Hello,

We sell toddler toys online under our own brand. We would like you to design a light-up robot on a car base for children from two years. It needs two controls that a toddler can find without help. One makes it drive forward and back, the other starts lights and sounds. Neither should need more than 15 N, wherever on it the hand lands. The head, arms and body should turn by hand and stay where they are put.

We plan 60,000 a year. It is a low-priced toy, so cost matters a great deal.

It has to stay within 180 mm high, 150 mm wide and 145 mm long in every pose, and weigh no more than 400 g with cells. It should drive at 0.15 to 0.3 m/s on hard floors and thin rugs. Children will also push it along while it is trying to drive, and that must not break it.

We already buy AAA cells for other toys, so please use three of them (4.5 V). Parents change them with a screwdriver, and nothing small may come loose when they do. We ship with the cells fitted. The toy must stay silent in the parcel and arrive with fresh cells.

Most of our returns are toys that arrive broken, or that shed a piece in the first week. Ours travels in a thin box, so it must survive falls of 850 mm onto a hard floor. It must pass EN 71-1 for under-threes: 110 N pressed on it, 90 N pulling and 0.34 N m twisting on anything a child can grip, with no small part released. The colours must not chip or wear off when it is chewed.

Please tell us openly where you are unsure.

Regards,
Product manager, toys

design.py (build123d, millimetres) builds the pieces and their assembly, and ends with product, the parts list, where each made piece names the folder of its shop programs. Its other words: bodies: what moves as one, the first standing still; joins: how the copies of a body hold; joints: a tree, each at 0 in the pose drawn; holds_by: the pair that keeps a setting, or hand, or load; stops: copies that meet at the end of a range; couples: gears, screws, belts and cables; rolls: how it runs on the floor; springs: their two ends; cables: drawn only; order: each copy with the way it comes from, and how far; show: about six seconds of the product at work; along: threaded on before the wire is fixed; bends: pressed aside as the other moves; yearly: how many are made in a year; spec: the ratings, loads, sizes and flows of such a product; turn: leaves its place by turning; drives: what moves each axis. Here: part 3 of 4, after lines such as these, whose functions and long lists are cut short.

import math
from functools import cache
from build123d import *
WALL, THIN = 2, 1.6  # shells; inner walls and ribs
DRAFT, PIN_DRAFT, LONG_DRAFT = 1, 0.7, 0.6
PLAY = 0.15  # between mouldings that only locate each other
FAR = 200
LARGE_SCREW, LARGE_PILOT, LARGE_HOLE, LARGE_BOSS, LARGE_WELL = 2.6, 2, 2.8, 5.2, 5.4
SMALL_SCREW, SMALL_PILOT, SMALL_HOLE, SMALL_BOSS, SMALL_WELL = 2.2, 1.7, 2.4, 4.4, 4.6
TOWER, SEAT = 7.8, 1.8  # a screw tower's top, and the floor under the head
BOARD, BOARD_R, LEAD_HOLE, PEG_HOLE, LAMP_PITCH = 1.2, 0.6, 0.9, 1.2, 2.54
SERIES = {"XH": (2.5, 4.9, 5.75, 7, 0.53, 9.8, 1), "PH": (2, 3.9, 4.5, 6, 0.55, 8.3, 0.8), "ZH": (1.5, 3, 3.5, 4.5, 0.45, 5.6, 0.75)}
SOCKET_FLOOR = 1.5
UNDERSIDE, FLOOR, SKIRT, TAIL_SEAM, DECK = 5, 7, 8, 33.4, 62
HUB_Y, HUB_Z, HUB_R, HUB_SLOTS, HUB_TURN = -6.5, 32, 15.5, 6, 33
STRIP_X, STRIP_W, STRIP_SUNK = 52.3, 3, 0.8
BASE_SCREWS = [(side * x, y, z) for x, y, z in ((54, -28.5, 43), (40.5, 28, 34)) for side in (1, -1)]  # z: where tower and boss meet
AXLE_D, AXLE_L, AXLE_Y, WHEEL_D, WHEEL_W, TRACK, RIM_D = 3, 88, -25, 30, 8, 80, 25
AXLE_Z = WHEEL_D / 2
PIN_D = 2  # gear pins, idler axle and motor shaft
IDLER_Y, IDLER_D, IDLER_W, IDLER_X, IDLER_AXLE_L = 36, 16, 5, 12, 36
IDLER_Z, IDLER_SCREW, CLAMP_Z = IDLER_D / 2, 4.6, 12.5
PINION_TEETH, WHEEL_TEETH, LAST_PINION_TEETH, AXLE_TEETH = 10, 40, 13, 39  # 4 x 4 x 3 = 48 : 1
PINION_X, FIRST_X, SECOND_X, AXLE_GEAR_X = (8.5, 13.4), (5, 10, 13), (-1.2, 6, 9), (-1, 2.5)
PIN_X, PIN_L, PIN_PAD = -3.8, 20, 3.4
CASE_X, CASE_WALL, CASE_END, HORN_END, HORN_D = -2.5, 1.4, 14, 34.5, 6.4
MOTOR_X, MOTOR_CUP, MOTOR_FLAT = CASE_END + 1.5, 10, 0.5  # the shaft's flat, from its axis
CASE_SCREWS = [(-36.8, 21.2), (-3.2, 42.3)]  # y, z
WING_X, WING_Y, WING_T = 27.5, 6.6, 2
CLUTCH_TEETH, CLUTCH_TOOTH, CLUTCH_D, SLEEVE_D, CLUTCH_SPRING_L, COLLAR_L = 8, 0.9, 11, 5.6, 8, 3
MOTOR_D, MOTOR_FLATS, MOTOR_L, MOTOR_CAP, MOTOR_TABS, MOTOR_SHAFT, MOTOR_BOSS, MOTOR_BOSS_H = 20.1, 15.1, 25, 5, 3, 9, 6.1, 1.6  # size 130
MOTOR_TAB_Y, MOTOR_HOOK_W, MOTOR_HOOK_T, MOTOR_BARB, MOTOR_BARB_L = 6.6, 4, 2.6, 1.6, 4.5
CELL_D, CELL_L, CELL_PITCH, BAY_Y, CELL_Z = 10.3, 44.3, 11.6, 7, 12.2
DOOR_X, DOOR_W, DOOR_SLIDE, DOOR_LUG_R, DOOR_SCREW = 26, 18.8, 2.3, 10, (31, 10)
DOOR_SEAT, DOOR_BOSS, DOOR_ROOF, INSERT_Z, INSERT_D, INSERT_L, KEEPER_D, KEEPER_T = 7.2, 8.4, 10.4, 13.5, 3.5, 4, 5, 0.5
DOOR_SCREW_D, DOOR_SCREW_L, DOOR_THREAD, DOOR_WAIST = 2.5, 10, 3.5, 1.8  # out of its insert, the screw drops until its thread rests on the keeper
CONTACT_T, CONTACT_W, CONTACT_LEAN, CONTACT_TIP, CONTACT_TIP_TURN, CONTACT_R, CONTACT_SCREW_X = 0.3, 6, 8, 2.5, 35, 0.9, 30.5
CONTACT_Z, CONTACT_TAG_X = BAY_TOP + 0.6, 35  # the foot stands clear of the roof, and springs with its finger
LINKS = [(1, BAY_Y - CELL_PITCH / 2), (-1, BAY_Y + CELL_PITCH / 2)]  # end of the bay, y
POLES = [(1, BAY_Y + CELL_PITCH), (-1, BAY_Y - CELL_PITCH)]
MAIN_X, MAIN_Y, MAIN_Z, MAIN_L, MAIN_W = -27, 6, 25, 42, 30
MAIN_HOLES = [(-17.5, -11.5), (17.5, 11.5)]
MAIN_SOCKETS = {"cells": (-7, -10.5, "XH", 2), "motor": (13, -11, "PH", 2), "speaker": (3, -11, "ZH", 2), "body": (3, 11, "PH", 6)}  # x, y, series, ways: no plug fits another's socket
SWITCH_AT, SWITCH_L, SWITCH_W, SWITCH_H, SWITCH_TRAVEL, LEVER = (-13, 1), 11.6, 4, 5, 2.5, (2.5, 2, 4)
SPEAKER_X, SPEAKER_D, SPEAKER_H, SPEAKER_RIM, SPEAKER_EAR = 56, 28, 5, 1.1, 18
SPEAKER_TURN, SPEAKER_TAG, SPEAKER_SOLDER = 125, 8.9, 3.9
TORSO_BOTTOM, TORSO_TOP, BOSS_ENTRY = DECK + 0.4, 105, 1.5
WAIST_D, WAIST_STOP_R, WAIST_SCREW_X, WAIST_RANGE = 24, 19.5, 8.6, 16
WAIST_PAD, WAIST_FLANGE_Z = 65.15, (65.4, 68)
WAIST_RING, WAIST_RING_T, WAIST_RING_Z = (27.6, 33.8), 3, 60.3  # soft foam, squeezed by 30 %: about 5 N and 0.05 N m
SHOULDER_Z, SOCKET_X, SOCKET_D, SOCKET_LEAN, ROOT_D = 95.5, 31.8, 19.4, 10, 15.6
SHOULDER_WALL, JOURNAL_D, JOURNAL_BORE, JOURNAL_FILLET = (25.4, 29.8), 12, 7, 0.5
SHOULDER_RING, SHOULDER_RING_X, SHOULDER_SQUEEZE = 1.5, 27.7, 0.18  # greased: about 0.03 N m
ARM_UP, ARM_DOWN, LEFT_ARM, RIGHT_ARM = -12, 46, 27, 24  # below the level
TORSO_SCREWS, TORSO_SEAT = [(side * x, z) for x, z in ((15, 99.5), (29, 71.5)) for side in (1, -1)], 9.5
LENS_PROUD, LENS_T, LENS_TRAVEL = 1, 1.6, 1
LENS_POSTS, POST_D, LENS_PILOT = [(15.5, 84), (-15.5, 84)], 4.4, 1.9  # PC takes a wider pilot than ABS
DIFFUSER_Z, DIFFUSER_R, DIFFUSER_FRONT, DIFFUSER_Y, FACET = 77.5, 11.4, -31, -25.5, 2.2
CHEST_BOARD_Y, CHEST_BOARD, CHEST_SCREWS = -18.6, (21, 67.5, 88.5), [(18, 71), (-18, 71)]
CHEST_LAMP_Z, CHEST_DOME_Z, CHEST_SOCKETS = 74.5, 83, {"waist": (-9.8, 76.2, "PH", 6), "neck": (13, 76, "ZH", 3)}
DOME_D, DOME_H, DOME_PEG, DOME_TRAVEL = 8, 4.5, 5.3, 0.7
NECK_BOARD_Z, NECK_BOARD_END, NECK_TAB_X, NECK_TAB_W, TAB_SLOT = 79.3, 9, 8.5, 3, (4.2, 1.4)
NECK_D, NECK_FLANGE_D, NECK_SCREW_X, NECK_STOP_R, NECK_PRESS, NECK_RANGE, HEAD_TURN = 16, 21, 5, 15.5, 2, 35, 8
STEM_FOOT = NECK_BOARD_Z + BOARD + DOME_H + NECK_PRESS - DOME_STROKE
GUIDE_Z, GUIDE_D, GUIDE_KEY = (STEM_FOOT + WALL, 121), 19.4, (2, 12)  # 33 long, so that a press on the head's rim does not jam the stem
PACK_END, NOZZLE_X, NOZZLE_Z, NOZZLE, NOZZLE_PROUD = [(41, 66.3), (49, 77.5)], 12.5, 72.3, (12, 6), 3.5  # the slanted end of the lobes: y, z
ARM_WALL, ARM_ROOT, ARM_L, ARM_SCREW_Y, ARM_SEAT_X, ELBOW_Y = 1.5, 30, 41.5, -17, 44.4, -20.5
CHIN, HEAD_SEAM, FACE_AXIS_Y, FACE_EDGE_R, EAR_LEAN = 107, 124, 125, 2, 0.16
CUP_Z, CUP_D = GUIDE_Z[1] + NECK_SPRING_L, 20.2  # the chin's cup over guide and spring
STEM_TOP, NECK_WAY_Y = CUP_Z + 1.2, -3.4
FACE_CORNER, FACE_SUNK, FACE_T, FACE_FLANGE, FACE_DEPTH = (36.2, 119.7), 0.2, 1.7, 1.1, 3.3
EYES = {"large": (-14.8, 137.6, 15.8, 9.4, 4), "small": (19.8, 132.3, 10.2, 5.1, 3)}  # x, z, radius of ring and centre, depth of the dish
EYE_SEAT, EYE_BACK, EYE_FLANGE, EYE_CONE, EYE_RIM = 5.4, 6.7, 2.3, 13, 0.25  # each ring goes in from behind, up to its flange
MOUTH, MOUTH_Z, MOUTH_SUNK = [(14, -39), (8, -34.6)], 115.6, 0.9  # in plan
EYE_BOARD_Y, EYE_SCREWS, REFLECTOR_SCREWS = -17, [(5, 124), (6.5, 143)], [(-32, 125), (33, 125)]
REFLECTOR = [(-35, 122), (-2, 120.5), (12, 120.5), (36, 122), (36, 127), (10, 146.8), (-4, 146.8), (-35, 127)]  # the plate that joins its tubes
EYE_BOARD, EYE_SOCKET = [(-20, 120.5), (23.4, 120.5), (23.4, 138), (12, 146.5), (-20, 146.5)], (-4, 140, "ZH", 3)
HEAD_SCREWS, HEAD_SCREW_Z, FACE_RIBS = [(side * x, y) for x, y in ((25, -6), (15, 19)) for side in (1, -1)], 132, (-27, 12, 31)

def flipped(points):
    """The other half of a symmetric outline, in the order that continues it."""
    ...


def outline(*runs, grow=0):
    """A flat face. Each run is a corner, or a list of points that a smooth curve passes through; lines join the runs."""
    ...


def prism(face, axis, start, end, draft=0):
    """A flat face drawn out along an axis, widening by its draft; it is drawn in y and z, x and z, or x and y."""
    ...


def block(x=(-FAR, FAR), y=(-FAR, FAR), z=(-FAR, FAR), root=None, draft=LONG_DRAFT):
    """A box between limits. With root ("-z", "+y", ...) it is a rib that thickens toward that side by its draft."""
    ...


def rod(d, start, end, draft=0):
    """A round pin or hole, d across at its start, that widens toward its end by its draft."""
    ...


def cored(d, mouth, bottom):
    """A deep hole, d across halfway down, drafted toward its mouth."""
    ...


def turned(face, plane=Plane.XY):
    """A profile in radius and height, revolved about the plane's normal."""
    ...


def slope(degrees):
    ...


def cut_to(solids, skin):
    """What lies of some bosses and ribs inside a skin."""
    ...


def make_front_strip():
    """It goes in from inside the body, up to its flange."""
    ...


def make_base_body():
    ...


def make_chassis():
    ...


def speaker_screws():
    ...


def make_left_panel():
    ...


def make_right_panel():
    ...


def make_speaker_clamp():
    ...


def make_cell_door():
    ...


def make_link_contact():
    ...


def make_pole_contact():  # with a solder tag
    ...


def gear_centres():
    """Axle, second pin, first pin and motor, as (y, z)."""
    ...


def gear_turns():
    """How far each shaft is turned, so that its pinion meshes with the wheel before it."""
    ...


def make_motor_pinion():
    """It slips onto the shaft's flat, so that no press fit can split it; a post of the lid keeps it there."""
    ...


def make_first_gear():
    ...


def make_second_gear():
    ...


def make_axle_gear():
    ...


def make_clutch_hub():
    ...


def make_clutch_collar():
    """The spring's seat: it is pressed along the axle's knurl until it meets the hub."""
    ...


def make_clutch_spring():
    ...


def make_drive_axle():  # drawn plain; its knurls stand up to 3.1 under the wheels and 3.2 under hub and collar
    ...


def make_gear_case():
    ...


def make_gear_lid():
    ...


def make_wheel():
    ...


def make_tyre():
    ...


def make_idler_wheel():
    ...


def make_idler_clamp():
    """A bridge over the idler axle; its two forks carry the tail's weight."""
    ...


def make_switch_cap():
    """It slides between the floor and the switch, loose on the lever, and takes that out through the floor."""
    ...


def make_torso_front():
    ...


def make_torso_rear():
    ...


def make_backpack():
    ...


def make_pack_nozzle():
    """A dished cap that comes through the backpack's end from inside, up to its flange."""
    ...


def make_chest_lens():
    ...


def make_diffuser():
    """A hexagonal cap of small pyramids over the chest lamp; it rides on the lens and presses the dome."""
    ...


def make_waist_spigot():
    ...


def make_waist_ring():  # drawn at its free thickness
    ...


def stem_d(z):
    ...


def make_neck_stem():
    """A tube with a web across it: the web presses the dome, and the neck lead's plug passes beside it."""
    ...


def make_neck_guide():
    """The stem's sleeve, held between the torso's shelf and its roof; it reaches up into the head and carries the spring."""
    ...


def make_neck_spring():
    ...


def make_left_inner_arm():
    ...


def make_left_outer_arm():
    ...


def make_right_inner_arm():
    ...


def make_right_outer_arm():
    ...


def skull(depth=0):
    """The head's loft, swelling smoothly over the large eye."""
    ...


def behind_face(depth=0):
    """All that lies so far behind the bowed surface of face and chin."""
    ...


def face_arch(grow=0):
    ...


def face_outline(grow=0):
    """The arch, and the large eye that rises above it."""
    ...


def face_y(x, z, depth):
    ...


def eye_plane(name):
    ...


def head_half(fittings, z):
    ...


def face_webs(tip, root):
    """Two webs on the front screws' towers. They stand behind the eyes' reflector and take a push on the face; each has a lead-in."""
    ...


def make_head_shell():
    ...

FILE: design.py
def make_chin():
    webs = face_webs(HEAD_SCREW_Z - 1, CHIN)
    fittings = [*webs, *(rod(TOWER + 0.3, (x, y, HEAD_SEAM), (x, y, CHIN), DRAFT) for x, y in HEAD_SCREWS)]
    low = FACE_CORNER[1] - FACE_FLANGE
    fittings += [block((x - 0.6, x + 0.6), (face_y(abs(x) + 0.7, low, FACE_DEPTH) + 0.15, -27), (CHIN, low + 1.2), "-z") for x in FACE_RIBS]
    with BuildPart() as chin:
        add(head_half(fittings, (0, HEAD_SEAM)))
        add(prism(outline(*MOUTH, *flipped(MOUTH)), "z", CHIN, MOUTH_Z) - behind_face(MOUTH_SUNK), mode=Mode.SUBTRACT)
        add(cut_to(webs, block(z=(HEAD_SEAM, FAR))))
        for x, y in HEAD_SCREWS:
            add(rod(TOWER - 0.2, (x, y, HEAD_SCREW_Z + 1), (x, y, HEAD_SEAM), DRAFT))
            add([rod(LARGE_WELL, (x, y, HEAD_SCREW_Z - SEAT), (x, y, CHIN - 1), DRAFT), rod(LARGE_HOLE, (x, y, HEAD_SEAM), (x, y, HEAD_SCREW_Z)), rod(LARGE_BOSS + 0.2, (x, y, HEAD_SCREW_Z), (x, y, HEAD_SCREW_Z + 1))], mode=Mode.SUBTRACT)
        # the cup over the neck's guide and spring, and its rim, which lands on the torso
        add([rod(CUP_D + 2.5, (0, 0, STEM_TOP + SEAT), (0, 0, CHIN + 1), DRAFT), rod(CUP_D + 6, (0, 0, CHIN), (0, 0, CHIN + THIN))])
        add([rod(CUP_D, (0, 0, CUP_Z), (0, 0, CHIN), DRAFT), rod(stem_d(CUP_Z) + 0.25, (0, 0, CUP_Z), (0, 0, STEM_TOP))], mode=Mode.SUBTRACT)
        with BuildSketch(Plane.XY.offset(STEM_TOP)):  # way for the neck lead's plug, and screw holes
            with Locations((0, NECK_WAY_Y)):
                RectangleRounded(6.6, 4, 0.4)
            with GridLocations(2 * NECK_SCREW_X, 1, 2, 1):
                Circle(SMALL_HOLE / 2)
        extrude(amount=SEAT, mode=Mode.SUBTRACT)
    return chin.part


def eye_cone(name, z):
    """The radius of an eye ring's seat; it widens toward the back."""
    return EYES[name][2] - (z + 0.6) * slope(EYE_CONE)


def eye_pocket(name, grow=0):
    return turned(outline((0, -EYE_BACK), (eye_cone(name, -EYE_BACK) + grow, -EYE_BACK), (eye_cone(name, 2) + grow, 2), (0, 2)), eye_plane(name))


def make_face_plate():
    back = FACE_SUNK + FACE_T
    with BuildPart() as plate:
        add(prism(face_arch(-0.1), "y", -50, -25) & behind_face(FACE_SUNK))
        add(prism(face_outline(FACE_FLANGE), "y", -50, -25) & behind_face(WALL + PLAY) & skull(WALL + PLAY))
        add(behind_face(FACE_DEPTH) + (prism(face_arch(-1.3), "y", -50, -24) & behind_face(back)), mode=Mode.SUBTRACT)
        # collars that the eye rings' flanges bear on, and posts for the board and the reflector
        ends = [(u, EYE_BOARD_Y, v) for u, v in EYE_SCREWS] + [(u, EYE_BOARD_Y - THIN, v) for u, v in REFLECTOR_SCREWS]
        collars = [eye_plane(name) * rod(2 * (r + EYE_FLANGE), (0, 0, -EYE_SEAT), (0, 0, -1), EYE_CONE) for name, (_, _, r, _, _) in EYES.items()]
        room = behind_face(WALL + 0.4) + (prism(face_arch(-0.7), "y", -50, -26) & behind_face(1))
        add(cut_to(collars, room) + cut_to([rod(SMALL_BOSS, (u, y, v), (u, -42, v), DRAFT) for u, y, v in ends], behind_face(1)))
        add([eye_pocket(name) for name in EYES], mode=Mode.SUBTRACT)
        add([cored(SMALL_PILOT, (u, y, v), (u, y - 14, v)) for u, y, v in ends], mode=Mode.SUBTRACT)
    return plate.part


def make_eye_reflector():
    """A white tube round each lamp. It keeps the eyes' light apart, spreads it over the rings, and clamps their flanges to the face."""
    front = EYE_BOARD_Y - THIN
    tubes = [(name, eye_plane(name).from_local_coords((0, 0, -EYE_BACK)), EYES[name][2] + EYE_FLANGE - 0.4) for name in EYES]
    (_, left, _), (_, right, _) = tubes
    with BuildPart() as reflector:
        add(prism(outline(*REFLECTOR), "y", front, EYE_BOARD_Y, DRAFT))
        add(block((left.X, right.X), (front - 10, front), (right.Z + 1.5, right.Z + 2.7), "+y"))
        for name, middle, r in tubes:
            at = lambda y: (middle.X, y, middle.Z)
            add(rod(2 * r, at(middle.Y - 4), at(EYE_BOARD_Y), DRAFT).split(eye_plane(name).offset(-EYE_BACK), Keep.BOTTOM))
            add(rod(2 * (r - 1.15), at(front), at(middle.Y - 4), DRAFT), mode=Mode.SUBTRACT)
        with BuildSketch(Plane.XZ.offset(-EYE_BOARD_Y)):
            for d, places in ((6.2, [eye[:2] for eye in EYES.values()]), (SMALL_BOSS + 0.3, EYE_SCREWS), (SMALL_HOLE, REFLECTOR_SCREWS)):
                with Locations(*places):
                    Circle(d / 2)
            with Locations(EYE_SOCKET[:2]):  # the socket's pins
                SlotOverall(6, 2.6)
        extrude(amount=THIN, mode=Mode.SUBTRACT)
    return reflector.part


def eye_ring(name):
    """A frosted dish with a flange behind the face, and a collar for the eye's centre."""
    _, _, r, centre, deep = EYES[name]
    edge = lambda z: eye_cone(name, z) - 0.1
    with BuildPart() as ring:
        with BuildSketch(Plane.XZ):
            with BuildLine():
                Spline((edge(-0.8), -0.8), (r - 0.9, -0.3), (r - 2, -0.9), ((r + centre) / 2 - 0.3, -0.68 * deep), (centre + 0.05, -deep))
                Polyline((centre + 0.05, -deep), (centre + 0.05, -EYE_BACK), (centre + 1.4, -EYE_BACK), (centre + 1.5, -deep - 0.9), (r - 1.9, -2.8), (r - 1.1, -2.8), (r - 0.3, -EYE_BACK),
                         (r + EYE_FLANGE, -EYE_BACK), (r + EYE_FLANGE, -EYE_SEAT), (edge(-EYE_SEAT), -EYE_SEAT), (edge(-0.8), -0.8))
            make_face()
        revolve(axis=Axis.Z)
    return ring.part


def eye_centre(name):
    """A thin cap that the lamp glows through. It goes into its ring from behind, and its flange keeps it there."""
    r, foot = EYES[name][3], -EYE_BACK - 1.2
    with BuildPart() as cap:
        with BuildSketch(Plane.XZ):
            with BuildLine():
                Spline((0, 0.4), (r / 2, 0.25), (r - 0.9, -0.05), (r - 0.12, -0.8), tangents=((1, 0), (0.1, -1)))
                Polyline((r - 0.12, -0.8), (r, -EYE_BACK), (r + 1.2, -EYE_BACK), (r + 1.2, foot), (r - 1.3, foot), (r - 1.45, -1.4), (0, -1), (0, 0.4))
            make_face()
        revolve(axis=Axis.Z)
    return cap.part


def make_large_eye_ring():
    return eye_ring("large")


def make_small_eye_ring():
    return eye_ring("small")


def make_large_eye_centre():
    return eye_centre("large")


def make_small_eye_centre():
    return eye_centre("small")

# ---- Bare circuit boards ----

def socket_pins(x, y, series, ways):
    return [(x + (k - (ways - 1) / 2) * SERIES[series][0], y) for k in range(ways)]


def socket_holes(*sockets):
    return [(SERIES[series][-1], socket_pins(x, y, series, ways)) for x, y, series, ways in sockets]


def lamp_pins(x, y):
    return [(x - LAMP_PITCH / 2, y), (x + LAMP_PITCH / 2, y)]


def switch_pins():
    return [(SWITCH_AT[0], SWITCH_AT[1] + k * SWITCH_TRAVEL) for k in (-1, 0, 1)]


def bare_board(corners, holes, slots=()):
    with BuildPart() as board:
        with BuildSketch() as shape:
            Polygon(*corners, align=None)
            fillet(shape.vertices(), BOARD_R)
            for d, places in holes:
                with Locations(*places):
                    Circle(d / 2, mode=Mode.SUBTRACT)
            for place in slots:
                with Locations(place):
                    SlotOverall(*TAB_SLOT, mode=Mode.SUBTRACT)
        extrude(amount=BOARD)
    return board.part


MAIN_CORNERS = [(i * MAIN_L / 2, j * MAIN_W / 2) for i, j in ((-1, -1), (1, -1), (1, 1), (-0.8, 1), (-1, 0.5))]
CHEST_CORNERS = [(i * CHEST_BOARD[0], CHEST_BOARD[j]) for i, j in ((-1, 1), (1, 1), (1, 2), (-1, 2))]
CHEST_SLOTS = [(side * NECK_TAB_X, NECK_BOARD_Z + BOARD / 2) for side in (1, -1)]
CHEST_PEGS, NECK_PEGS = [(side * DOME_PEG, CHEST_DOME_Z) for side in (1, -1)], [(0, way * DOME_PEG) for way in (1, -1)]
NECK_SIDE = [(NECK_TAB_X + i * NECK_TAB_W / 2, CHEST_BOARD_Y + BOARD + y) for i, y in ((-2, 0), (-2, 1.5), (-1, 1.5), (-1, -2.4), (1, -2.4))]  # a shoulder that butts on the chest board, a relief and a tab
NECK_SIDE += [(NECK_TAB_X + NECK_TAB_W / 2, NECK_BOARD_END)]
NECK_CORNERS = NECK_SIDE + flipped(NECK_SIDE)


def make_main_board():
    return bare_board(MAIN_CORNERS, [(SMALL_HOLE, MAIN_HOLES), *socket_holes(*MAIN_SOCKETS.values()), (LEAD_HOLE, switch_pins())])


def make_chest_board():
    return bare_board(CHEST_CORNERS, [(SMALL_HOLE, CHEST_SCREWS), (LEAD_HOLE, lamp_pins(0, CHEST_LAMP_Z)), (PEG_HOLE, CHEST_PEGS), *socket_holes(*CHEST_SOCKETS.values())], CHEST_SLOTS)


def make_neck_board():
    return bare_board(NECK_CORNERS, [(PEG_HOLE, NECK_PEGS)])


def make_eye_board():
    return bare_board(EYE_BOARD, [(SMALL_HOLE, EYE_SCREWS), (LEAD_HOLE, [pin for eye in EYES.values() for pin in lamp_pins(*eye[:2])]), *socket_holes(EYE_SOCKET)])


# ---- Bought parts ----

def pan_screw(d, length, head, height, shank=None):
    shank = shank or [(d / 2, 0), (d / 2, 0.8 * d - length), (0.1 * d, -length)]
    with BuildPart() as screw:
        with BuildSketch(Plane.XZ):
            Polygon((0, height), (head / 3, height), (head / 2, 0.58 * height), (head / 2, 0), *shank, (0, -length), align=None)
        revolve(axis=Axis.Z)
        with BuildSketch(Plane.XY.offset(height)):  # cross recess
            Rectangle(d, 0.5)
            Rectangle(0.5, d)
        extrude(amount=-0.6 * height, mode=Mode.SUBTRACT)
    return screw.part


def make_small_screw():
    return pan_screw(SMALL_SCREW, 6.5, 4.2, 1.83)


def make_large_screw():
    return pan_screw(LARGE_SCREW, 8, 4.9, 2.16)


def make_long_screw():
    return pan_screw(LARGE_SCREW, 16, 4.9, 2.16)


def make_door_screw():
    r, neck = DOOR_SCREW_D / 2, DOOR_THREAD - DOOR_SCREW_L
    return pan_screw(DOOR_SCREW_D, DOOR_SCREW_L, 5, 2.1, [(DOOR_WAIST / 2, 0), (DOOR_WAIST / 2, neck), (r, neck), (r, 0.3 - DOOR_SCREW_L), (r - 0.3, -DOOR_SCREW_L)])


def plain_ring(d, bore, length):
    with BuildPart() as ring:
        with BuildSketch():
            Circle(d / 2)
            Circle(bore / 2, mode=Mode.SUBTRACT)
        extrude(amount=length)
    return ring.part


def make_door_insert():  # drawn without its knurl
    return plain_ring(INSERT_D, DOOR_SCREW_D, -INSERT_L)


def make_screw_keeper():  # its tongues spring over the thread and close on the waist; they are drawn as a plain bore
    return plain_ring(KEEPER_D, DOOR_WAIST + 0.1, KEEPER_T)


def dowel(length):
    with BuildPart() as pin:
        add(rod(PIN_D, (0, 0, 0), (0, 0, length)))
        chamfer(pin.edges().filter_by(GeomType.CIRCLE), 0.2)
    return pin.part


def make_gear_pin():
    return dowel(PIN_L)


def make_idler_axle():
    return dowel(IDLER_AXLE_L)


def o_ring(bore, cord):
    with BuildPart() as ring:
        Torus((bore + cord) / 2, cord / 2)
    return ring.part


def make_shoulder_ring():
    return o_ring(JOURNAL_D, SHOULDER_RING)


def make_cell():
    with BuildPart() as cell:
        add(rod(CELL_D, (0, 0, 0), (0, 0, CELL_L - 1.2)))
        fillet(cell.edges().filter_by(GeomType.CIRCLE), 0.4)
        add(rod(3.7, (0, 0, 1), (0, 0, CELL_L)))
    return cell.part


def lamp(d, height, dome):
    with BuildPart() as led:
        with BuildSketch(Plane.XZ):
            with BuildLine():
                Polyline((0, height), (0, 0), (2.9, 0), (2.9, 1), (d / 2, 1), (d / 2, height - dome))
                TangentArc((0, height), (d / 2, height - dome), tangent=(1, 0))
            make_face()
        revolve(axis=Axis.Z)
        with BuildSketch(), Locations(*lamp_pins(0, 0)):
            Rectangle(0.5, 0.5)
        extrude(amount=-4)
    return led.part


def make_chest_lamp():
    return lamp(5, 8.6, 2.5)


def make_eye_lamp():  # a low dome, whose wide beam reaches the eye's ring
    return lamp(4.8, 4.8, 1.6)


def make_contact_dome():
    """Silicone, with a carbon pill under its crown and two barbed pegs that pull through the board."""
    r, peg = DOME_D / 2, PEG_HOLE / 2
    with BuildPart() as dome:
        with BuildSketch():
            Circle(r)
            SlotCenterToCenter(2 * DOME_PEG, 2.4)
            Circle(r - 0.8, mode=Mode.SUBTRACT)
        extrude(amount=0.8)
        add(turned(outline((r - 0.8, 0.5), (r - 0.3, 0.8), (2, 2.6), (2, DOME_H), (0, DOME_H), (0, DOME_TRAVEL), (1.5, DOME_TRAVEL), (1.5, 2.3))))
        with GridLocations(2 * DOME_PEG, 1, 2, 1):
            add(turned(outline((0, 0), (peg, 0), (peg, -BOARD), (peg + 0.35, -BOARD), (peg - 0.2, -BOARD - 1.4), (0, -BOARD - 1.4))))
    return dome.part


def socket(series, ways):
    """JST header, top entry."""
    pitch, ends, width, height, offset, _, hole = SERIES[series]
    length = (ways - 1) * pitch + ends
    with BuildPart() as header:
        with BuildSketch(), Locations((0, -offset)):
            Rectangle(length, width)
        extrude(amount=height)
        with BuildSketch(Plane.XY.offset(SOCKET_FLOOR)), Locations((0, -offset)):
            Rectangle(length - 1, width - 1)
            with Locations((0, width / 2)):  # keyway
                Rectangle(1.2, 2)
        extrude(amount=height, mode=Mode.SUBTRACT)
        with BuildSketch(), Locations(*socket_pins(0, 0, series, ways)):
            Rectangle(0.64 * hole, 0.64 * hole)
        extrude(amount=-3.4)
    return header.part


def plug(series, ways):
    """JST housing with its crimped contacts, as it sits in the header."""
    pitch, ends, width, _, offset, top, _ = SERIES[series]
    length = (ways - 1) * pitch + ends
    with BuildPart() as housing:
        with BuildSketch(Plane.XY.offset(SOCKET_FLOOR)), Locations((0, -offset)):
            Rectangle(length - 0.98, width - 0.98)
            with Locations((0, width / 2 - 0.5)):  # key
                Rectangle(1, 1)
        extrude(amount=top - SOCKET_FLOOR)
        with BuildSketch(Plane.XY.offset(top)), Locations((0, -offset)):
            Rectangle(length, width)
        extrude(amount=-1)
    return housing.part


def make_cell_socket():
    return socket(*MAIN_SOCKETS["cells"][2:])


def make_cell_plug():
    return plug(*MAIN_SOCKETS["cells"][2:])


def make_speaker_socket():
    return socket(*MAIN_SOCKETS["speaker"][2:])


def make_speaker_plug():
    return plug(*MAIN_SOCKETS["speaker"][2:])


def make_pair_socket():
    return socket(*MAIN_SOCKETS["motor"][2:])


def make_pair_plug():
    return plug(*MAIN_SOCKETS["motor"][2:])


def make_eye_socket():
    return socket(*EYE_SOCKET[2:])


def make_eye_plug():
    return plug(*EYE_SOCKET[2:])


def make_waist_socket():
    return socket(*MAIN_SOCKETS["body"][2:])


def make_waist_plug():
    return plug(*MAIN_SOCKETS["body"][2:])


def make_motor_can():
    with BuildPart() as motor:
        for start, length, less in ((0, MOTOR_L - MOTOR_CAP, 0), (MOTOR_CAP - MOTOR_L, MOTOR_CAP, 1)):
            with BuildSketch(Plane.XY.offset(start)):
                Circle((MOTOR_D - less) / 2)
                Rectangle(FAR, MOTOR_FLATS - less, mode=Mode.INTERSECT)
            extrude(amount=-length)
        fillet(motor.faces().sort_by(Axis.Z)[-1].edges(), 0.9)
        add(rod(MOTOR_BOSS, (0, 0, -MOTOR_L - MOTOR_TABS / 2), (0, 0, MOTOR_BOSS_H)))
        add(rod(PIN_D + 0.04, (0, 0, -MOTOR_BOSS_H - 1), (0, 0, MOTOR_BOSS_H)), mode=Mode.SUBTRACT)
        with BuildSketch(Plane.XY.offset(-MOTOR_L)), GridLocations(2 * MOTOR_TAB_Y, 1, 2, 1):  # terminals
            Rectangle(0.4, 2)
        extrude(amount=-MOTOR_TABS)
    return motor.part


def make_motor_shaft():
    with BuildPart() as shaft:
        add(rod(PIN_D, (0, 0, -MOTOR_BOSS_H - 0.9), (0, 0, MOTOR_SHAFT)))
        chamfer(shaft.edges().group_by(Axis.Z)[-1], 0.2)
        add(block(x=(MOTOR_FLAT, FAR), z=(MOTOR_X - PINION_X[1], FAR)), mode=Mode.SUBTRACT)
    return shaft.part


def make_speaker_basket():
    r, gasket = SPEAKER_D / 2, 0.5 - SPEAKER_RIM
    with BuildPart() as basket:
        with BuildSketch(Plane.XZ):
            Polygon((0, -2.6), (11, -2.6), (r - 2.8, gasket), (r, gasket), (r, -SPEAKER_RIM), (r - 2.3, -SPEAKER_RIM), (11.4, -3.1), (6.75, -3.1), (6.75, -SPEAKER_H), (0, -SPEAKER_H), align=None)
        revolve(axis=Axis.Z)
        with PolarLocations(SPEAKER_TAG, 6):
            Cylinder(1.1, 20, mode=Mode.SUBTRACT)
    return basket.part


def make_speaker_cone():
    r, gasket = SPEAKER_D / 2 - 2, 0.5 - SPEAKER_RIM
    line = [(r - 0.02, gasket), (r - 0.8, gasket), (r - 1.8, gasket + 0.2), (r - 2.8, gasket), (4.9, -2), (2.4, -1.1), (0, -0.8)]
    with BuildPart() as cone:
        with BuildSketch(Plane.XZ):
            Polygon(*line, *[(u, v + 0.25) for u, v in line[::-1]], align=None)
        revolve(axis=Axis.Z)
    return cone.part


def make_speaker_gasket():
    with BuildPart() as gasket:
        with BuildSketch():
            Circle(SPEAKER_D / 2)
            Circle(SPEAKER_D / 2 - 2, mode=Mode.SUBTRACT)
        extrude(amount=0.5 - SPEAKER_RIM)
    return gasket.part


def make_speaker_terminals():
    with BuildPart() as terminals:
        with BuildSketch(Plane.XY.offset(-3.1)), Locations((0, -SPEAKER_TAG)):
            Rectangle(5.1, 3.6)
        extrude(amount=-0.6)
        add([rod(2.1, (x, -SPEAKER_TAG, -3.7), (x, -SPEAKER_TAG, -SPEAKER_SOLDER)) for x in (-1.35, 1.35)])
    return terminals.part


def make_switch_body():
    with BuildPart() as body:
        add(block((0.2 - SWITCH_L / 2, SWITCH_L / 2 - 0.2), (0.2 - SWITCH_W / 2, SWITCH_W / 2 - 0.2), (0, 1)))
        add(block((-SWITCH_L / 2, SWITCH_L / 2), (-SWITCH_W / 2, SWITCH_W / 2), (0.8, SWITCH_H)))
        with BuildSketch(Plane.XY.offset(SWITCH_H)):
            Rectangle(LEVER[0] + SWITCH_TRAVEL + 0.2, LEVER[1] + 0.2)
        extrude(amount=-1, mode=Mode.SUBTRACT)
        with BuildSketch(), GridLocations(SWITCH_TRAVEL, 1, 3, 1):
            Rectangle(0.6, 0.4)
        extrude(amount=-3.2)
    return body.part


def make_switch_lever():
    with BuildPart() as lever:
        with BuildSketch(Plane.XY.offset(SWITCH_H - 0.95)), Locations((-SWITCH_TRAVEL / 2, 0)):
            Rectangle(*LEVER[:2])
        extrude(amount=LEVER[2] + 0.95)
    return lever.part


# ---- Places ----

UP, DOWN, LEFT, RIGHT, BACK, FORWARD = [0, 0, 1], [0, 0, -1], [1, 0, 0], [-1, 0, 0], [0, 1, 0], [0, -1, 0]
AXLE_AT, SECOND_AT, FIRST_AT, MOTOR_AT = gear_centres()
ON_AXLE, ON_SECOND, ON_FIRST, ON_MOTOR = [Plane.YZ.location * Pos(*centre) * Rot(0, 0, turn) for centre, turn in zip(gear_centres(), gear_turns())]
IN_CUP = Plane((MOTOR_X, *MOTOR_AT), x_dir=BACK, z_dir=RIGHT).location
ON_IDLER = Plane.YZ.location * Pos(IDLER_Y, IDLER_Z)
ON_PANEL = Plane((SPEAKER_X, HUB_Y, HUB_Z), x_dir=FORWARD, z_dir=LEFT).location
ON_MAIN = Pos(MAIN_X, MAIN_Y, MAIN_Z)
UNDER_MAIN = ON_MAIN * Plane((*SWITCH_AT, 0), x_dir=BACK, z_dir=DOWN).location
SOCKET_AT = {name: ON_MAIN * Pos(x, y, BOARD) for name, (x, y, _, _) in MAIN_SOCKETS.items()}
ON_CHEST = Plane.XZ.offset(-CHEST_BOARD_Y).location
ON_HEAD = Rot(0, 0, HEAD_TURN)
ON_EYES = ON_HEAD * Plane.XZ.offset(-EYE_BOARD_Y).location
SOCKET_AT |= {name: ON_CHEST * Pos(x, z, -BOARD) * Rot(0, 180, 0) for name, (x, z, _, _) in CHEST_SOCKETS.items()}
SOCKET_AT["eyes"] = ON_EYES * Pos(*EYE_SOCKET[:2], -BOARD) * Rot(0, 180, 0)
ARMS = {1: Pos(0, 0, SHOULDER_Z) * Rot(LEFT_ARM, 0, 0), -1: Pos(0, 0, SHOULDER_Z) * Rot(RIGHT_ARM, 0, 0)}


def facing(point, way):
    return Plane(point, z_dir=way).location


def on_bay(end, y):
    return Pos(0, y, 0) * Rot(0, 0, 90 - 90 * end)


def at(place, *point):
    return [round(v, 2) for v in (place * Pos(*point)).position]


def aim(place, *way):
    return [round(v, 4) for v in (place * Pos(*way)).position - place.position]


if __name__ == "__main__":
    small, large = make_small_screw(), make_large_screw()
    assembly = Compound(children=[
        make_chassis(),  # Chassis-1
        make_base_body(),  # Base body-1
        *[Pos(side * STRIP_X, 0, 0) * make_front_strip() for side in (1, -1)],  # Front strip
        make_left_panel(),  # Left panel-1
        make_right_panel(),  # Right panel-1
        *[facing((x, y, z - SEAT), DOWN) * large for x, y, z in BASE_SCREWS],  # Base screw
        make_cell_door(),  # Cell door-1
        facing((*DOOR_SCREW, DOOR_SEAT), DOWN) * make_door_screw(),  # Door screw-1
        Pos(*DOOR_SCREW, DOOR_BOSS) * make_screw_keeper(),  # Screw keeper-1
        Pos(*DOOR_SCREW, INSERT_Z + INSERT_L) * make_door_insert(),  # Door insert-1
        *[facing((way * CELL_L / 2, BAY_Y + k * CELL_PITCH, CELL_Z), (-way, 0, 0)) * make_cell() for k, way in ((-1, -1), (0, 1), (1, -1))],  # Cell
        *[on_bay(*link) * make_link_contact() for link in LINKS],  # Link contact
        *[on_bay(*pole) * make_pole_contact() for pole in POLES],  # Pole contact
        *[Pos(end * CONTACT_SCREW_X, y, CONTACT_Z + CONTACT_T) * small for end, y in LINKS + POLES],  # Contact screw
        ON_MAIN * make_main_board(),  # Main board-1
        *[ON_MAIN * Pos(x, y, BOARD) * small for x, y in MAIN_HOLES],  # Main board screw
        UNDER_MAIN * make_switch_body(),  # Power switch-1
        UNDER_MAIN * make_switch_lever(),  # Power switch lever-1
        Pos(MAIN_X + SWITCH_AT[0], MAIN_Y + SWITCH_AT[1] - SWITCH_TRAVEL / 2, 0) * make_switch_cap(),  # Switch cap-1
        SOCKET_AT["cells"] * make_cell_socket(),  # Cell socket-1
        SOCKET_AT["cells"] * make_cell_plug(),  # Cell plug-1
        SOCKET_AT["motor"] * make_pair_socket(),  # Pair socket-1
        SOCKET_AT["motor"] * make_pair_plug(),  # Pair plug-1
        SOCKET_AT["speaker"] * make_speaker_socket(),  # Speaker socket-1
        SOCKET_AT["speaker"] * make_speaker_plug(),  # Speaker plug-1
        *[SOCKET_AT[name] * make_waist_socket() for name in ("body", "waist")],  # Waist socket
        *[SOCKET_AT[name] * make_waist_plug() for name in ("body", "waist")],  # Waist plug
        ON_PANEL * make_speaker_basket(),  # Speaker basket-1
        ON_PANEL * make_speaker_cone(),  # Speaker cone-1
        ON_PANEL * make_speaker_gasket(),  # Speaker gasket-1
        ON_PANEL * make_speaker_terminals(),  # Speaker terminals-1
        ON_PANEL * Pos(0, 0, -SPEAKER_RIM - THIN) * Rot(0, 0, SPEAKER_TURN) * make_speaker_clamp(),  # Speaker clamp-1
        *[facing((SPEAKER_X - SPEAKER_RIM - THIN, y, z), RIGHT) * small for y, z in speaker_screws()],  # Speaker screw
        make_gear_case(),  # Gear case-1
        make_gear_lid(),  # Gear lid-1
        *[facing((CASE_X - CASE_WALL, y, z), RIGHT) * small for y, z in CASE_SCREWS],  # Case screw
        *[Pos(side * WING_X, AXLE_Y + way * WING_Y, AXLE_Z + WING_T / 2 + 0.03) * large for side in (1, -1) for way in (1, -1)],  # Wing screw
        IN_CUP * make_motor_can(),  # Motor-1
        IN_CUP * Rot(0, 0, -gear_turns()[-1]) * make_motor_shaft(),  # Motor shaft-1
        ON_MOTOR * make_motor_pinion(),  # Motor pinion-1
        ON_FIRST * make_first_gear(),  # First gear-1
        ON_SECOND * make_second_gear(),  # Second gear-1
        *[place * Pos(0, 0, PIN_X) * make_gear_pin() for place in (ON_FIRST, ON_SECOND)],  # Gear pin
        ON_AXLE * make_drive_axle(),  # Drive axle-1
        ON_AXLE * make_axle_gear(),  # Axle gear-1
        ON_AXLE * make_clutch_hub(),  # Clutch hub-1
        ON_AXLE * Pos(0, 0, AXLE_GEAR_X[0] - CLUTCH_SPRING_L) * make_clutch_spring(),  # Clutch spring-1
        ON_AXLE * Pos(0, 0, AXLE_GEAR_X[0] - CLUTCH_SPRING_L - COLLAR_L) * make_clutch_collar(),  # Clutch collar-1
        *[facing((side * TRACK / 2, *AXLE_AT), (side, 0, 0)) * make_wheel() for side in (1, -1)],  # Wheel
        *[facing((side * TRACK / 2, *AXLE_AT), (side, 0, 0)) * make_tyre() for side in (1, -1)],  # Tyre
        ON_IDLER * Pos(0, 0, -IDLER_AXLE_L / 2) * make_idler_axle(),  # Idler axle-1
        *[ON_IDLER * Pos(0, 0, side * IDLER_X) * make_idler_wheel() for side in (1, -1)],  # Idler wheel
        Pos(0, IDLER_Y, 0) * make_idler_clamp(),  # Idler clamp-1
        *[Pos(0, IDLER_Y + way * IDLER_SCREW, CLAMP_Z + WALL) * small for way in (1, -1)],  # Idler screw
        make_waist_spigot(),  # Waist spigot-1
        Pos(0, 0, WAIST_RING_Z) * make_waist_ring(),  # Waist friction ring-1
        *[facing((side * WAIST_SCREW_X, 0, DECK - WALL), DOWN) * large for side in (1, -1)],  # Waist screw
        make_torso_front(),  # Torso front-1
        make_torso_rear(),  # Torso rear-1
        *[facing((x, TORSO_SEAT, z), BACK) * make_long_screw() for x, z in TORSO_SCREWS],  # Torso screw
        make_backpack(),  # Backpack-1
        *[Pos(side * NOZZLE_X, 0, 0) * make_pack_nozzle() for side in (1, -1)],  # Pack nozzle
        make_chest_lens(),  # Chest lens-1
        make_diffuser(),  # Diffuser-1
        *[facing((x, DIFFUSER_Y + THIN, z), BACK) * small for x, z in LENS_POSTS],  # Lens screw
        ON_CHEST * Pos(0, 0, -BOARD) * make_chest_board(),  # Chest board-1
        *[facing((x, CHEST_BOARD_Y + BOARD, z), BACK) * small for x, z in CHEST_SCREWS],  # Chest board screw
        ON_CHEST * Pos(0, CHEST_LAMP_Z) * make_chest_lamp(),  # Chest lamp-1
        Pos(0, 0, NECK_BOARD_Z) * make_neck_board(),  # Neck board-1
        *[place * make_contact_dome() for place in (ON_CHEST * Pos(0, CHEST_DOME_Z), Pos(0, 0, NECK_BOARD_Z + BOARD) * Rot(0, 0, 90))],  # Contact dome
        ARMS[1] * make_left_inner_arm(),  # Left inner arm-1
        ARMS[1] * make_left_outer_arm(),  # Left outer arm-1
        ARMS[-1] * make_right_inner_arm(),  # Right inner arm-1
        ARMS[-1] * make_right_outer_arm(),  # Right outer arm-1
        *[arm * facing((side * ARM_SEAT_X, ARM_SCREW_Y, 0), (-side, 0, 0)) * small for side, arm in ARMS.items()],  # Arm screw
        *[facing((side * SHOULDER_RING_X, 0, SHOULDER_Z), LEFT) * make_shoulder_ring() for side in ARMS],  # Shoulder friction ring
        ON_HEAD * make_neck_stem(),  # Neck stem-1
        make_neck_guide(),  # Neck guide-1
        Pos(0, 0, GUIDE_Z[1]) * make_neck_spring(),  # Neck spring-1
        *[ON_HEAD * Pos(side * NECK_SCREW_X, 0, STEM_TOP + SEAT) * small for side in (1, -1)],  # Neck screw
        ON_HEAD * make_chin(),  # Chin-1
        ON_HEAD * make_head_shell(),  # Head shell-1
        *[ON_HEAD * facing((x, y, HEAD_SCREW_Z - SEAT), DOWN) * large for x, y in HEAD_SCREWS],  # Head screw
        ON_HEAD * make_face_plate(),  # Face plate-1
        ON_HEAD * eye_plane("large").location * make_large_eye_ring(),  # Large eye ring-1
        ON_HEAD * eye_plane("small").location * make_small_eye_ring(),  # Small eye ring-1
        ON_HEAD * eye_plane("large").location * make_large_eye_centre(),  # Large eye centre-1
        ON_HEAD * eye_plane("small").location * make_small_eye_centre(),  # Small eye centre-1
        ON_HEAD * make_eye_reflector(),  # Eye reflector-1
        *[ON_EYES * facing((x, z, 0), DOWN) * small for x, z in REFLECTOR_SCREWS],  # Eye screw
        ON_EYES * Pos(0, 0, -BOARD) * make_eye_board(),  # Eye board-1
        *[ON_EYES * facing((x, z, -BOARD), DOWN) * small for x, z in EYE_SCREWS],  # Eye board screw
        *[ON_EYES * Pos(*eye[:2]) * make_eye_lamp() for eye in EYES.values()],  # Eye lamp
        *[SOCKET_AT[name] * make_eye_socket() for name in ("eyes", "neck")],  # Eye socket
        *[SOCKET_AT[name] * make_eye_plug() for name in ("eyes", "neck")],  # Eye plug
    ])


def copies(name, count):
    return [f"{name}-{k + 1}" for k in range(count)]


def one(*names):
    return [f"{name}-1" for name in names]


def made(material, finish, *names, **words):
    return {name: {"folder": name.lower().replace(" ", "_"), "material": material, "finish": finish, **words} for name in names}


def bought(what, *names, **words):
    return {name: {"bought": what, **words} for name in names}


def put(names, way=None, travel=30):
    return {"put": [names] if isinstance(names, str) else names, **({"from": way, "travel": travel} if way else {})}


def group(name, first, *steps):
    return {"group": name, "steps": [put(first), *steps]}


def hinge(name, on, point, axis, **words):
    return {"name": name, "type": "hinge", "on": on, "moves": name, "at": point, "axis": axis, **words}


def wire(colour, *points, d=1, body="base"):
    """A lead through points; a point may name its body, and the ends give their direction."""
    points = [p if isinstance(p[0], str) else (body, *p) if isinstance(p[0], list) else (body, p) for p in points]
    ways = [[round(b - a, 2) for a, b in zip(points[max(i - 1, 0)][1], points[min(i + 1, len(points) - 1)][1])] for i in range(len(points))]
    return {"d": d, "finish": f"{colour} plastic", "through": [[p[0], list(p[1]), p[2] if len(p) > 2 else way] for p, way in zip(points, ways)]}


def into_plug(name, pin, body="base"):
    """The end of a lead at one pin of a plug."""
    series, ways = (MAIN_SOCKETS | CHEST_SOCKETS | {"eyes": EYE_SOCKET})[name][2:]
    return body, at(SOCKET_AT[name], *socket_pins(0, 0, series, ways)[pin], SERIES[series][5]), aim(SOCKET_AT[name], *DOWN)


def out_of_plug(name, pin, body="base"):
    return *into_plug(name, pin, body)[:2], aim(SOCKET_AT[name], *UP)


def arm_steps(name, k, side):  # the friction ring is looped over the tongue and stretched over the flange
    return group(f"{name.lower()} arm", f"{name} inner arm-1", put(f"{name} outer arm-1", [side, 0, 0]), put(f"Arm screw-{k}", [-side, 0, 0]), {"put": [f"Shoulder friction ring-{k}"], "in_place": "opened"})


def eye_steps(name):
    return group(f"{name} eye", f"{name.title()} eye ring-1", put(f"{name.title()} eye centre-1", aim(ON_HEAD * eye_plane(name).location, *DOWN)))


GREEN, WHITE, BLACK = "#74b82a plastic", "white plastic", "black plastic"
SPEAKER = one("Speaker basket", "Speaker cone", "Speaker gasket", "Speaker terminals")
SPEAKER_NAME, MOTOR_NAME = "small loudspeaker 28 x 5, 8 ohm, 0.5 W", "small brushed DC motor 130, 6 V, 12500 rpm, D-cut shaft"
SWITCH_NAME = "slide switch SPDT, 11.6 x 4, 2.5 mm travel, lever 4"
FACE_OUT, FACE_IN = aim(ON_HEAD, *FORWARD), aim(ON_HEAD, *BACK)
SHOULDERS = [("left arm", "Left", 1, 1, LEFT_ARM), ("right arm", "Right", 2, -1, RIGHT_ARM)]
MAIN_HEADERS, MAIN_PLUGS = (one(*(f"{name} {part}" for name in ("Cell", "Pair", "Speaker", "Waist"))) for part in ("socket", "plug"))
CHEST_HEADERS, CHEST_PLUGS = ([f"Waist {part}-2", f"Eye {part}-2"] for part in ("socket", "plug"))
TAG_Z, MOTOR_END = CONTACT_Z + CONTACT_T, MOTOR_X + MOTOR_L + MOTOR_TABS

product = {
    "name": "Toddler's wheeled light-up robot",
    "yearly": 60000,
    "pieces": {
        **made("ABS", GREEN, "Chassis", "Base body", "Cell door", "Pack nozzle", "Face plate", "Large eye centre", "Small eye centre", "Left inner arm", "Left outer arm", "Right inner arm", "Right outer arm"),
        **made("ABS", WHITE, "Left panel", "Right panel", "Torso front", "Torso rear", "Backpack", "Neck guide", "Chin", "Head shell", "Eye reflector", "Wheel", "Speaker clamp", "Switch cap"),
        **made("ABS", "#e2571c plastic", "Front strip"),
        **made("PC", "clear green", "Chest lens"),
        **made("PC", "clear blue", "Large eye ring", "Small eye ring"),
        **made("PC", "clear", "Diffuser"),
        **made("acetal (POM)", WHITE, "Gear case", "Gear lid", "Motor pinion", "Second gear", "Clutch hub", "Clutch collar", "Idler wheel", "Idler clamp", "Waist spigot", "Neck stem"),
        **made("PA6", "#e8e2cc plastic", "First gear", "Axle gear"),
        **made("TPE", "black rubber", "Tyre"),
        **made("foam", "grey foam", "Waist friction ring"),
        **made("steel C45", "nickel", "Drive axle"),
        **made("phosphor bronze", "nickel", "Link contact", "Pole contact", flexible=True),
        **made("stainless steel 304", "stainless steel", "Clutch spring", "Neck spring"),
        **made("FR4", "green", "Main board", "Chest board", "Neck board", "Eye board"),
        **bought("TAPPING 2.2x6.5", "Contact screw", "Main board screw", "Speaker screw", "Case screw", "Idler screw", "Lens screw", "Chest board screw", "Arm screw", "Neck screw", "Eye screw", "Eye board screw"),
        **bought("TAPPING 2.6x8", "Base screw", "Wing screw", "Waist screw", "Head screw"),
        **bought("TAPPING 2.6x16", "Torso screw"),
        **bought(f"captive pan head screw M2.5 x {DOOR_SCREW_L}, waisted shank", "Door screw", material="steel", finish="zinc steel", grams=0.5,
                 threads=[{"male": True, "d": DOOR_SCREW_D, "pitch": 0.45, "from": [0, 0, DOOR_THREAD - DOOR_SCREW_L], "to": [0, 0, -DOOR_SCREW_L]}]),
        **bought(f"INSERT M2.5x{INSERT_L}", "Door insert"),
        **bought("retaining washer for a captive M2.5 screw, 5 x 0.5", "Screw keeper", material="PA6", finish=WHITE, grams=0.01, flexible=True),
        **bought(f"ISO2338 2x{PIN_L}", "Gear pin"),
        **bought(f"ISO2338 2x{IDLER_AXLE_L}", "Idler axle"),
        **bought(f"ORING {JOURNAL_D}x{SHOULDER_RING}", "Shoulder friction ring"),
        **bought("CELL AAA", "Cell"),
        **bought("LED 5", "Chest lamp", finish="clear green"),
        **bought("straw-hat LED 4.8, blue, 120 degree beam, 3 V 20 mA", "Eye lamp", material="epoxy", finish="clear blue", grams=0.2),
        **bought("silicone contact dome switch 8 x 4.5 with carbon pill, 0.7 travel, 1.5 N", "Contact dome", material="silicone", finish="grey rubber", grams=0.1),
        **bought("JST PH header B2B-PH-K, 2 A", "Pair socket", material="PA6", finish=WHITE, grams=0.1),
        **bought("JST PH plug PHR-2, 2 A", "Pair plug", material="PA6", finish=WHITE, grams=0.1),
        **bought("JST XH header B2B-XH-A, 3 A", "Cell socket", material="PA6", finish=WHITE, grams=0.2),
        **bought("JST XH plug XHP-2, 3 A", "Cell plug", material="PA6", finish=WHITE, grams=0.2),
        **bought("JST ZH header B2B-ZR, 1 A", "Speaker socket", material="PA6", finish=WHITE, grams=0.06),
        **bought("JST ZH plug ZHR-2, 1 A", "Speaker plug", material="PA6", finish=WHITE, grams=0.05),
        **bought("JST ZH header B3B-ZR, 1 A", "Eye socket", material="PA6", finish=WHITE, grams=0.08),
        **bought("JST ZH plug ZHR-3, 1 A", "Eye plug", material="PA6", finish=WHITE, grams=0.07),
        **bought("JST PH header B6B-PH-K, 2 A", "Waist socket", material="PA6", finish=WHITE, grams=0.3),
        **bought("JST PH plug PHR-6, 2 A", "Waist plug", material="PA6", finish=WHITE, grams=0.3),
        **bought(MOTOR_NAME, "Motor", material="steel", finish="zinc steel", grams=16.6),
        **bought(MOTOR_NAME, "Motor shaft", material="steel", finish="steel", grams=0.27),
        **bought(SPEAKER_NAME, "Speaker basket", material="zinc steel", finish="zinc steel", grams=5.2),
        **bought(SPEAKER_NAME, "Speaker cone", material="paper or polyester film", finish="black", grams=0.16, flexible=True),
        **bought(SPEAKER_NAME, "Speaker gasket", material="grey board", finish="grey", grams=0.08),
        **bought(SPEAKER_NAME, "Speaker terminals", material="epoxy board with solder pads", finish="green", grams=0.03),
        **bought(SWITCH_NAME, "Power switch", material="zinc steel", finish="zinc steel", grams=0.51),
        **bought(SWITCH_NAME, "Power switch lever", material="pom", finish=BLACK, grams=0.04),
    },
    "bodies": {
        "base": one("Chassis", "Base body"),
        # the axle gear turns with the axle only up to the clutch's 0.042 N m, and slips beyond it
        "axle": one("Drive axle", "Axle gear", "Clutch hub", "Clutch spring", "Clutch collar") + copies("Wheel", 2) + copies("Tyre", 2),
        "second gear": one("Second gear"),
        "first gear": one("First gear"),
        "rotor": one("Motor shaft", "Motor pinion"),
        "left idler": ["Idler wheel-1"],
        "right idler": ["Idler wheel-2"],
        "power": one("Power switch lever", "Switch cap"),
        "torso": one("Torso front", "Torso rear", "Backpack", "Chest board", "Chest lamp", "Neck board", "Neck guide", "Neck spring") + copies("Torso screw", 4) + CHEST_HEADERS + CHEST_PLUGS
        + [copy for name in ("Pack nozzle", "Chest board screw", "Contact dome") for copy in copies(name, 2)],
        "chest button": one("Chest lens", "Diffuser") + copies("Lens screw", 2),
        **{body: one(f"{name} inner arm", f"{name} outer arm") + [f"{piece}-{k}" for piece in ("Arm screw", "Shoulder friction ring")] for body, name, k, _, _ in SHOULDERS},
        "head": one("Chin", "Head shell", "Neck stem", "Face plate", "Large eye ring", "Small eye ring", "Large eye centre", "Small eye centre", "Eye reflector", "Eye board", "Eye socket", "Eye plug")
        + copies("Head screw", 4) + [copy for name in ("Neck screw", "Eye screw", "Eye board screw", "Eye lamp") for copy in copies(name, 2)],
    },

    "joins": [
        *[[strip, "Base body-1", "glue"] for strip in copies("Front strip", 2)],
        *[[f"{name} outer arm-1", f"{name} inner arm-1", "glue"] for name in ("Left", "Right")],  # solvent along the seam; the screw clamps it
        *[[f"{name} eye centre-1", f"{name} eye ring-1", "glue"] for name in ("Large", "Small")],  # solvent, against a push; the flanges take a pull
        *[[nozzle, "Backpack-1", "glue"] for nozzle in copies("Pack nozzle", 2)],
        ["Backpack-1", "Torso rear-1", "snap"], ["Motor-1", "Gear case-1", "snap"],
        ["Door insert-1", "Chassis-1", "press"],  # pressed hot, so that the plastic flows into its knurl
        *[[part, "Drive axle-1", "press"] for part in one("Clutch hub", "Clutch collar") + copies("Wheel", 2)],
        *[[f"Tyre-{k}", f"Wheel-{k}", "press"] for k in (1, 2)],  # stretched over the rim's ridge
        *[[part, "Main board-1", "solder"] for part in MAIN_HEADERS + one("Power switch")],
        *[[part, "Chest board-1", "solder"] for part in CHEST_HEADERS + one("Chest lamp", "Neck board")],
        *[[part, "Eye board-1", "solder"] for part in copies("Eye lamp", 2) + one("Eye socket")],
        *[[part, part.replace("plug", "socket"), "press"] for part in MAIN_PLUGS + CHEST_PLUGS + one("Eye plug")],  # plugged into the header's friction lock
        ["Contact dome-1", "Chest board-1", "snap"], ["Contact dome-2", "Neck board-1", "snap"],
    ],
    "joints": [
        hinge("axle", "base", [0, *AXLE_AT], LEFT),
        hinge("second gear", "base", [0, *SECOND_AT], LEFT),
        hinge("first gear", "base", [0, *FIRST_AT], LEFT),
        hinge("rotor", "base", [MOTOR_X, *MOTOR_AT], LEFT),
        hinge("left idler", "base", [IDLER_X, IDLER_Y, IDLER_Z], LEFT),
        hinge("right idler", "base", [-IDLER_X, IDLER_Y, IDLER_Z], LEFT),
        {"name": "power", "type": "slide", "on": "base", "moves": "power", "at": at(UNDER_MAIN, 0, 0, SWITCH_H), "axis": BACK, "range": [0, SWITCH_TRAVEL]},
        {**hinge("waist", "base", [0, 0, WAIST_PAD], UP, range=[-WAIST_RANGE, WAIST_RANGE], holds_by=one("Waist friction ring", "Torso rear")), "moves": "torso"},
        # with the waist straight a hand lands on its fender at 38 degrees; with that shoulder turned forward it goes on to its stop
        *[{**hinge(f"{name.lower()} shoulder", "torso", [side * SHOULDER_WALL[1], 0, SHOULDER_Z], LEFT, range=[ARM_UP - drawn, ARM_DOWN - drawn], after={"waist": -12 * side},
                   holds_by=[f"Shoulder friction ring-{k}", "Torso rear-1"]), "moves": body}
          for body, name, k, side, drawn in SHOULDERS],
        {"name": "neck", "type": "turn-slide", "on": "torso", "moves": "head", "at": [0, 0, TORSO_TOP], "axis": UP,
         "range": {"slide": [-NECK_PRESS, 0], "turn": [-NECK_RANGE - HEAD_TURN, NECK_RANGE - HEAD_TURN]}, "holds_by": one("Neck stem", "Neck guide")},
        {"name": "chest button", "type": "slide", "on": "torso", "moves": "chest button", "at": [0, DIFFUSER_Y, LENS_POSTS[0][1]], "axis": BACK, "range": [0, LENS_TRAVEL]},
    ],
    "stops": [
        *[{"joint": "waist", "at": way * WAIST_RANGE, "between": one("Waist spigot", "Torso rear")} for way in (1, -1)],
        *[{"joint": f"{name.lower()} shoulder", "at": end - drawn, "between": one(f"{name} inner arm", f"Torso {half}")} for _, name, _, _, drawn in SHOULDERS for end, half in ((ARM_UP, "front"), (ARM_DOWN, "rear"))],
        *[{"joint": "neck.turn", "at": way * NECK_RANGE - HEAD_TURN, "between": one("Neck stem", "Torso rear")} for way in (1, -1)],
        {"joint": "neck.slide", "at": -NECK_PRESS, "between": one("Chin", "Torso rear")},
        {"joint": "neck.slide", "at": 0, "between": one("Neck stem", "Neck guide")},
        {"joint": "chest button", "at": 0, "between": one("Diffuser", "Torso front")},
        {"joint": "chest button", "at": LENS_TRAVEL, "between": one("Chest lens", "Torso front")},
    ],
    "couples": [
        {"follows": "second gear", "drive": "axle", "ratio": -AXLE_TEETH / LAST_PINION_TEETH, "between": one("Second gear", "Axle gear")},
        {"follows": "first gear", "drive": "second gear", "ratio": -WHEEL_TEETH / PINION_TEETH, "between": one("First gear", "Second gear")},
        {"follows": "rotor", "drive": "first gear", "ratio": -WHEEL_TEETH / PINION_TEETH, "between": one("Motor pinion", "First gear")},
    ],
    # At 4.5 V the motor gives 0.7 mN m at 6800 rpm, through 48 : 1 at 70 %: 0.22 m/s. The tyres spin at 0.025 N m and the clutch slips at the peak, so it never stalls.
    "drives": [{"joint": "axle", "by": one("Motor", "Motor shaft"), "rated": 0.023, "peak": 0.042, "speed": 850, "brake": False}],
    "rolls": {"along": FORWARD, "wheels": [["axle", "Tyre-1"], ["axle", "Tyre-2"], ["left idler", "Idler wheel-1"], ["right idler", "Idler wheel-2"]], "driven_by": "axle"},
    "bends": [["Contact dome-1", "Diffuser-1"], ["Contact dome-2", "Neck stem-1"]],
    "springs": [
        {"copy": "Neck spring-1", "from": ["torso", [0, 0, GUIDE_Z[1]]], "to": ["head", [0, 0, CUP_Z]]},
        {"copy": "Clutch spring-1", "from": ["axle", [AXLE_GEAR_X[0] - CLUTCH_SPRING_L, *AXLE_AT]], "to": ["axle", [AXLE_GEAR_X[0], *AXLE_AT]]},
    ],
    # One rail: three LR03 cells, 4.5 V, 1.1 A at most, through a resettable fuse, a polarity guard and a transistor that the slide switch turns on.
    # Motor (0.75 A stalled): bridge on the main board, yellow and blue. Speaker: driver transistor on the main board, the white pair.
    # Chest lamp, both domes and both eye lamps: the controller's pins, through the six cores at the waist; three go on through the neck.
    # Waist and neck leads are plugged at both ends. The six cores lie in a loop, so that the top lifts far enough to unplug them.
    # A bead of hot melt anchors each soldered end at cells, motor and speaker; it is not drawn
    "cables": [
        wire("red", ([CONTACT_TAG_X, POLES[0][1], TAG_Z], UP), [24, 18, 30], [2, 16, 40], [-18, 6, 44], [-32, -3.5, 43], into_plug("cells", 0)),
        wire("black", ([-CONTACT_TAG_X, POLES[1][1], TAG_Z], [0.3, -1, 0.4]), [-32.5, -12, 23], [-32.5, -16, 32], [-32.5, -10, 42], into_plug("cells", 1)),
        *[wire(colour, ([MOTOR_END, MOTOR_AT[0] + way * MOTOR_TAB_Y, MOTOR_AT[1]], [0.5, 0, 1]), [42, MOTOR_AT[0] + way * 5, 41], [30, 3 + way, 45], [0, 4 + way, 46], [-12 + way, -2, 43], into_plug("motor", way > 0))
          for colour, way in (("yellow", -1), ("blue", 1))],
        *[wire("white", (at(ON_PANEL, way * 1.35, -SPEAKER_TAG, -SPEAKER_SOLDER), [-1, 0, 0.3]), [38, -6 - way, 45.5], [15, -3 - way, 49], [-12, -4 - way, 50], [-22 + way, -5, 44], into_plug("speaker", way > 0)) for way in (1, -1)],
        *[wire(colour, out_of_plug("body", pin), [-21 + 0.6 * x, 24, 44], [-4, 31 - x / 2, 48], [13 - x / 2, 20, 49], [4 - x / 4, 7, 52 + x / 4],
               ([-x / 2, 0, DECK - 2], UP), ("torso", [-x / 2 - 1, 0, 70], UP), ("torso", [-0.8 * x - 7, -3, 75.5]), into_plug("waist", pin, "torso"), d=0.8)
          for pin, (colour, (x, _)) in enumerate(zip(("black", "green", "orange", "red", "blue", "white"), socket_pins(0, 0, *MAIN_SOCKETS["body"][2:])))],
        *[wire(colour, out_of_plug("neck", 1 - k, "torso"), ("torso", [14 + k, -6.5 + k, 78.5]), ("torso", [8, -6 + k, 82.3]), (at(ON_HEAD, 0.9 * k, -4.3, STEM_FOOT), UP),
               (at(ON_HEAD, 0.9 * k, NECK_WAY_Y, STEM_TOP + SEAT), UP), at(ON_HEAD, -2 + k, -3.5, 139), into_plug("eyes", 1 - k, "head"), d=0.8, body="head")
          for colour, k in (("black", 1), ("blue", 0), ("white", -1))],
    ],
    "order": [
        group("clutch", "Drive axle-1", put("Clutch hub-1", RIGHT, 60), put("Axle gear-1", RIGHT, 60), put("Clutch spring-1", RIGHT, 60), put("Clutch collar-1", RIGHT, 60)),
        *[group(f"wheel {k}", f"Wheel-{k}", put(f"Tyre-{k}", LEFT)) for k in (1, 2)],
        group("gearbox", "Gear case-1", put(one("Motor", "Motor shaft"), LEFT, 40), put("Motor pinion-1", RIGHT), put(copies("Gear pin", 2), RIGHT), put("First gear-1", RIGHT), put("Second gear-1", RIGHT), put("@clutch", RIGHT, 60), put("Gear lid-1", RIGHT, 60),
              put(copies("Case screw", 2), RIGHT), put("@wheel 1", LEFT), put("@wheel 2", RIGHT)),
        group("idler", "Idler axle-1", put("Idler wheel-1", LEFT), put("Idler wheel-2", RIGHT)),
        group("main board", "Main board-1", put(MAIN_HEADERS, UP), put(one("Power switch", "Power switch lever"), DOWN)),
        group("left panel", "Left panel-1", put(SPEAKER, RIGHT), put("Speaker clamp-1", RIGHT), put(copies("Speaker screw", 2), RIGHT)),
        group("eye board", "Eye board-1", put(copies("Eye lamp", 2), FACE_OUT), put("Eye socket-1", FACE_IN)),
        *[eye_steps(name) for name in EYES],
        group("face", "Face plate-1", put("@large eye", FACE_IN), put("@small eye", FACE_IN), put("Eye reflector-1", FACE_IN), put(copies("Eye screw", 2), FACE_IN), put("@eye board", FACE_IN), put(copies("Eye board screw", 2), FACE_IN)),
        group("head", "Neck stem-1", put("Neck guide-1", UP, 50), put("Neck spring-1", UP), put("Chin-1", UP, 45), put(copies("Neck screw", 2), UP),  # the screws preload the spring
              put("@face", UP, 40), put("Eye plug-1", FACE_IN), put("Head shell-1", UP, 50), put(copies("Head screw", 4), DOWN, 40)),
        *[arm_steps(name, k, side) for _, name, k, side, _ in SHOULDERS],
        group("chest boards", "Chest board-1", put(["Chest lamp-1", "Contact dome-1"], FORWARD), put(CHEST_HEADERS, BACK), put("Neck board-1", BACK), put("Contact dome-2", UP)),
        group("backpack", "Backpack-1", put(copies("Pack nozzle", 2), FORWARD)),
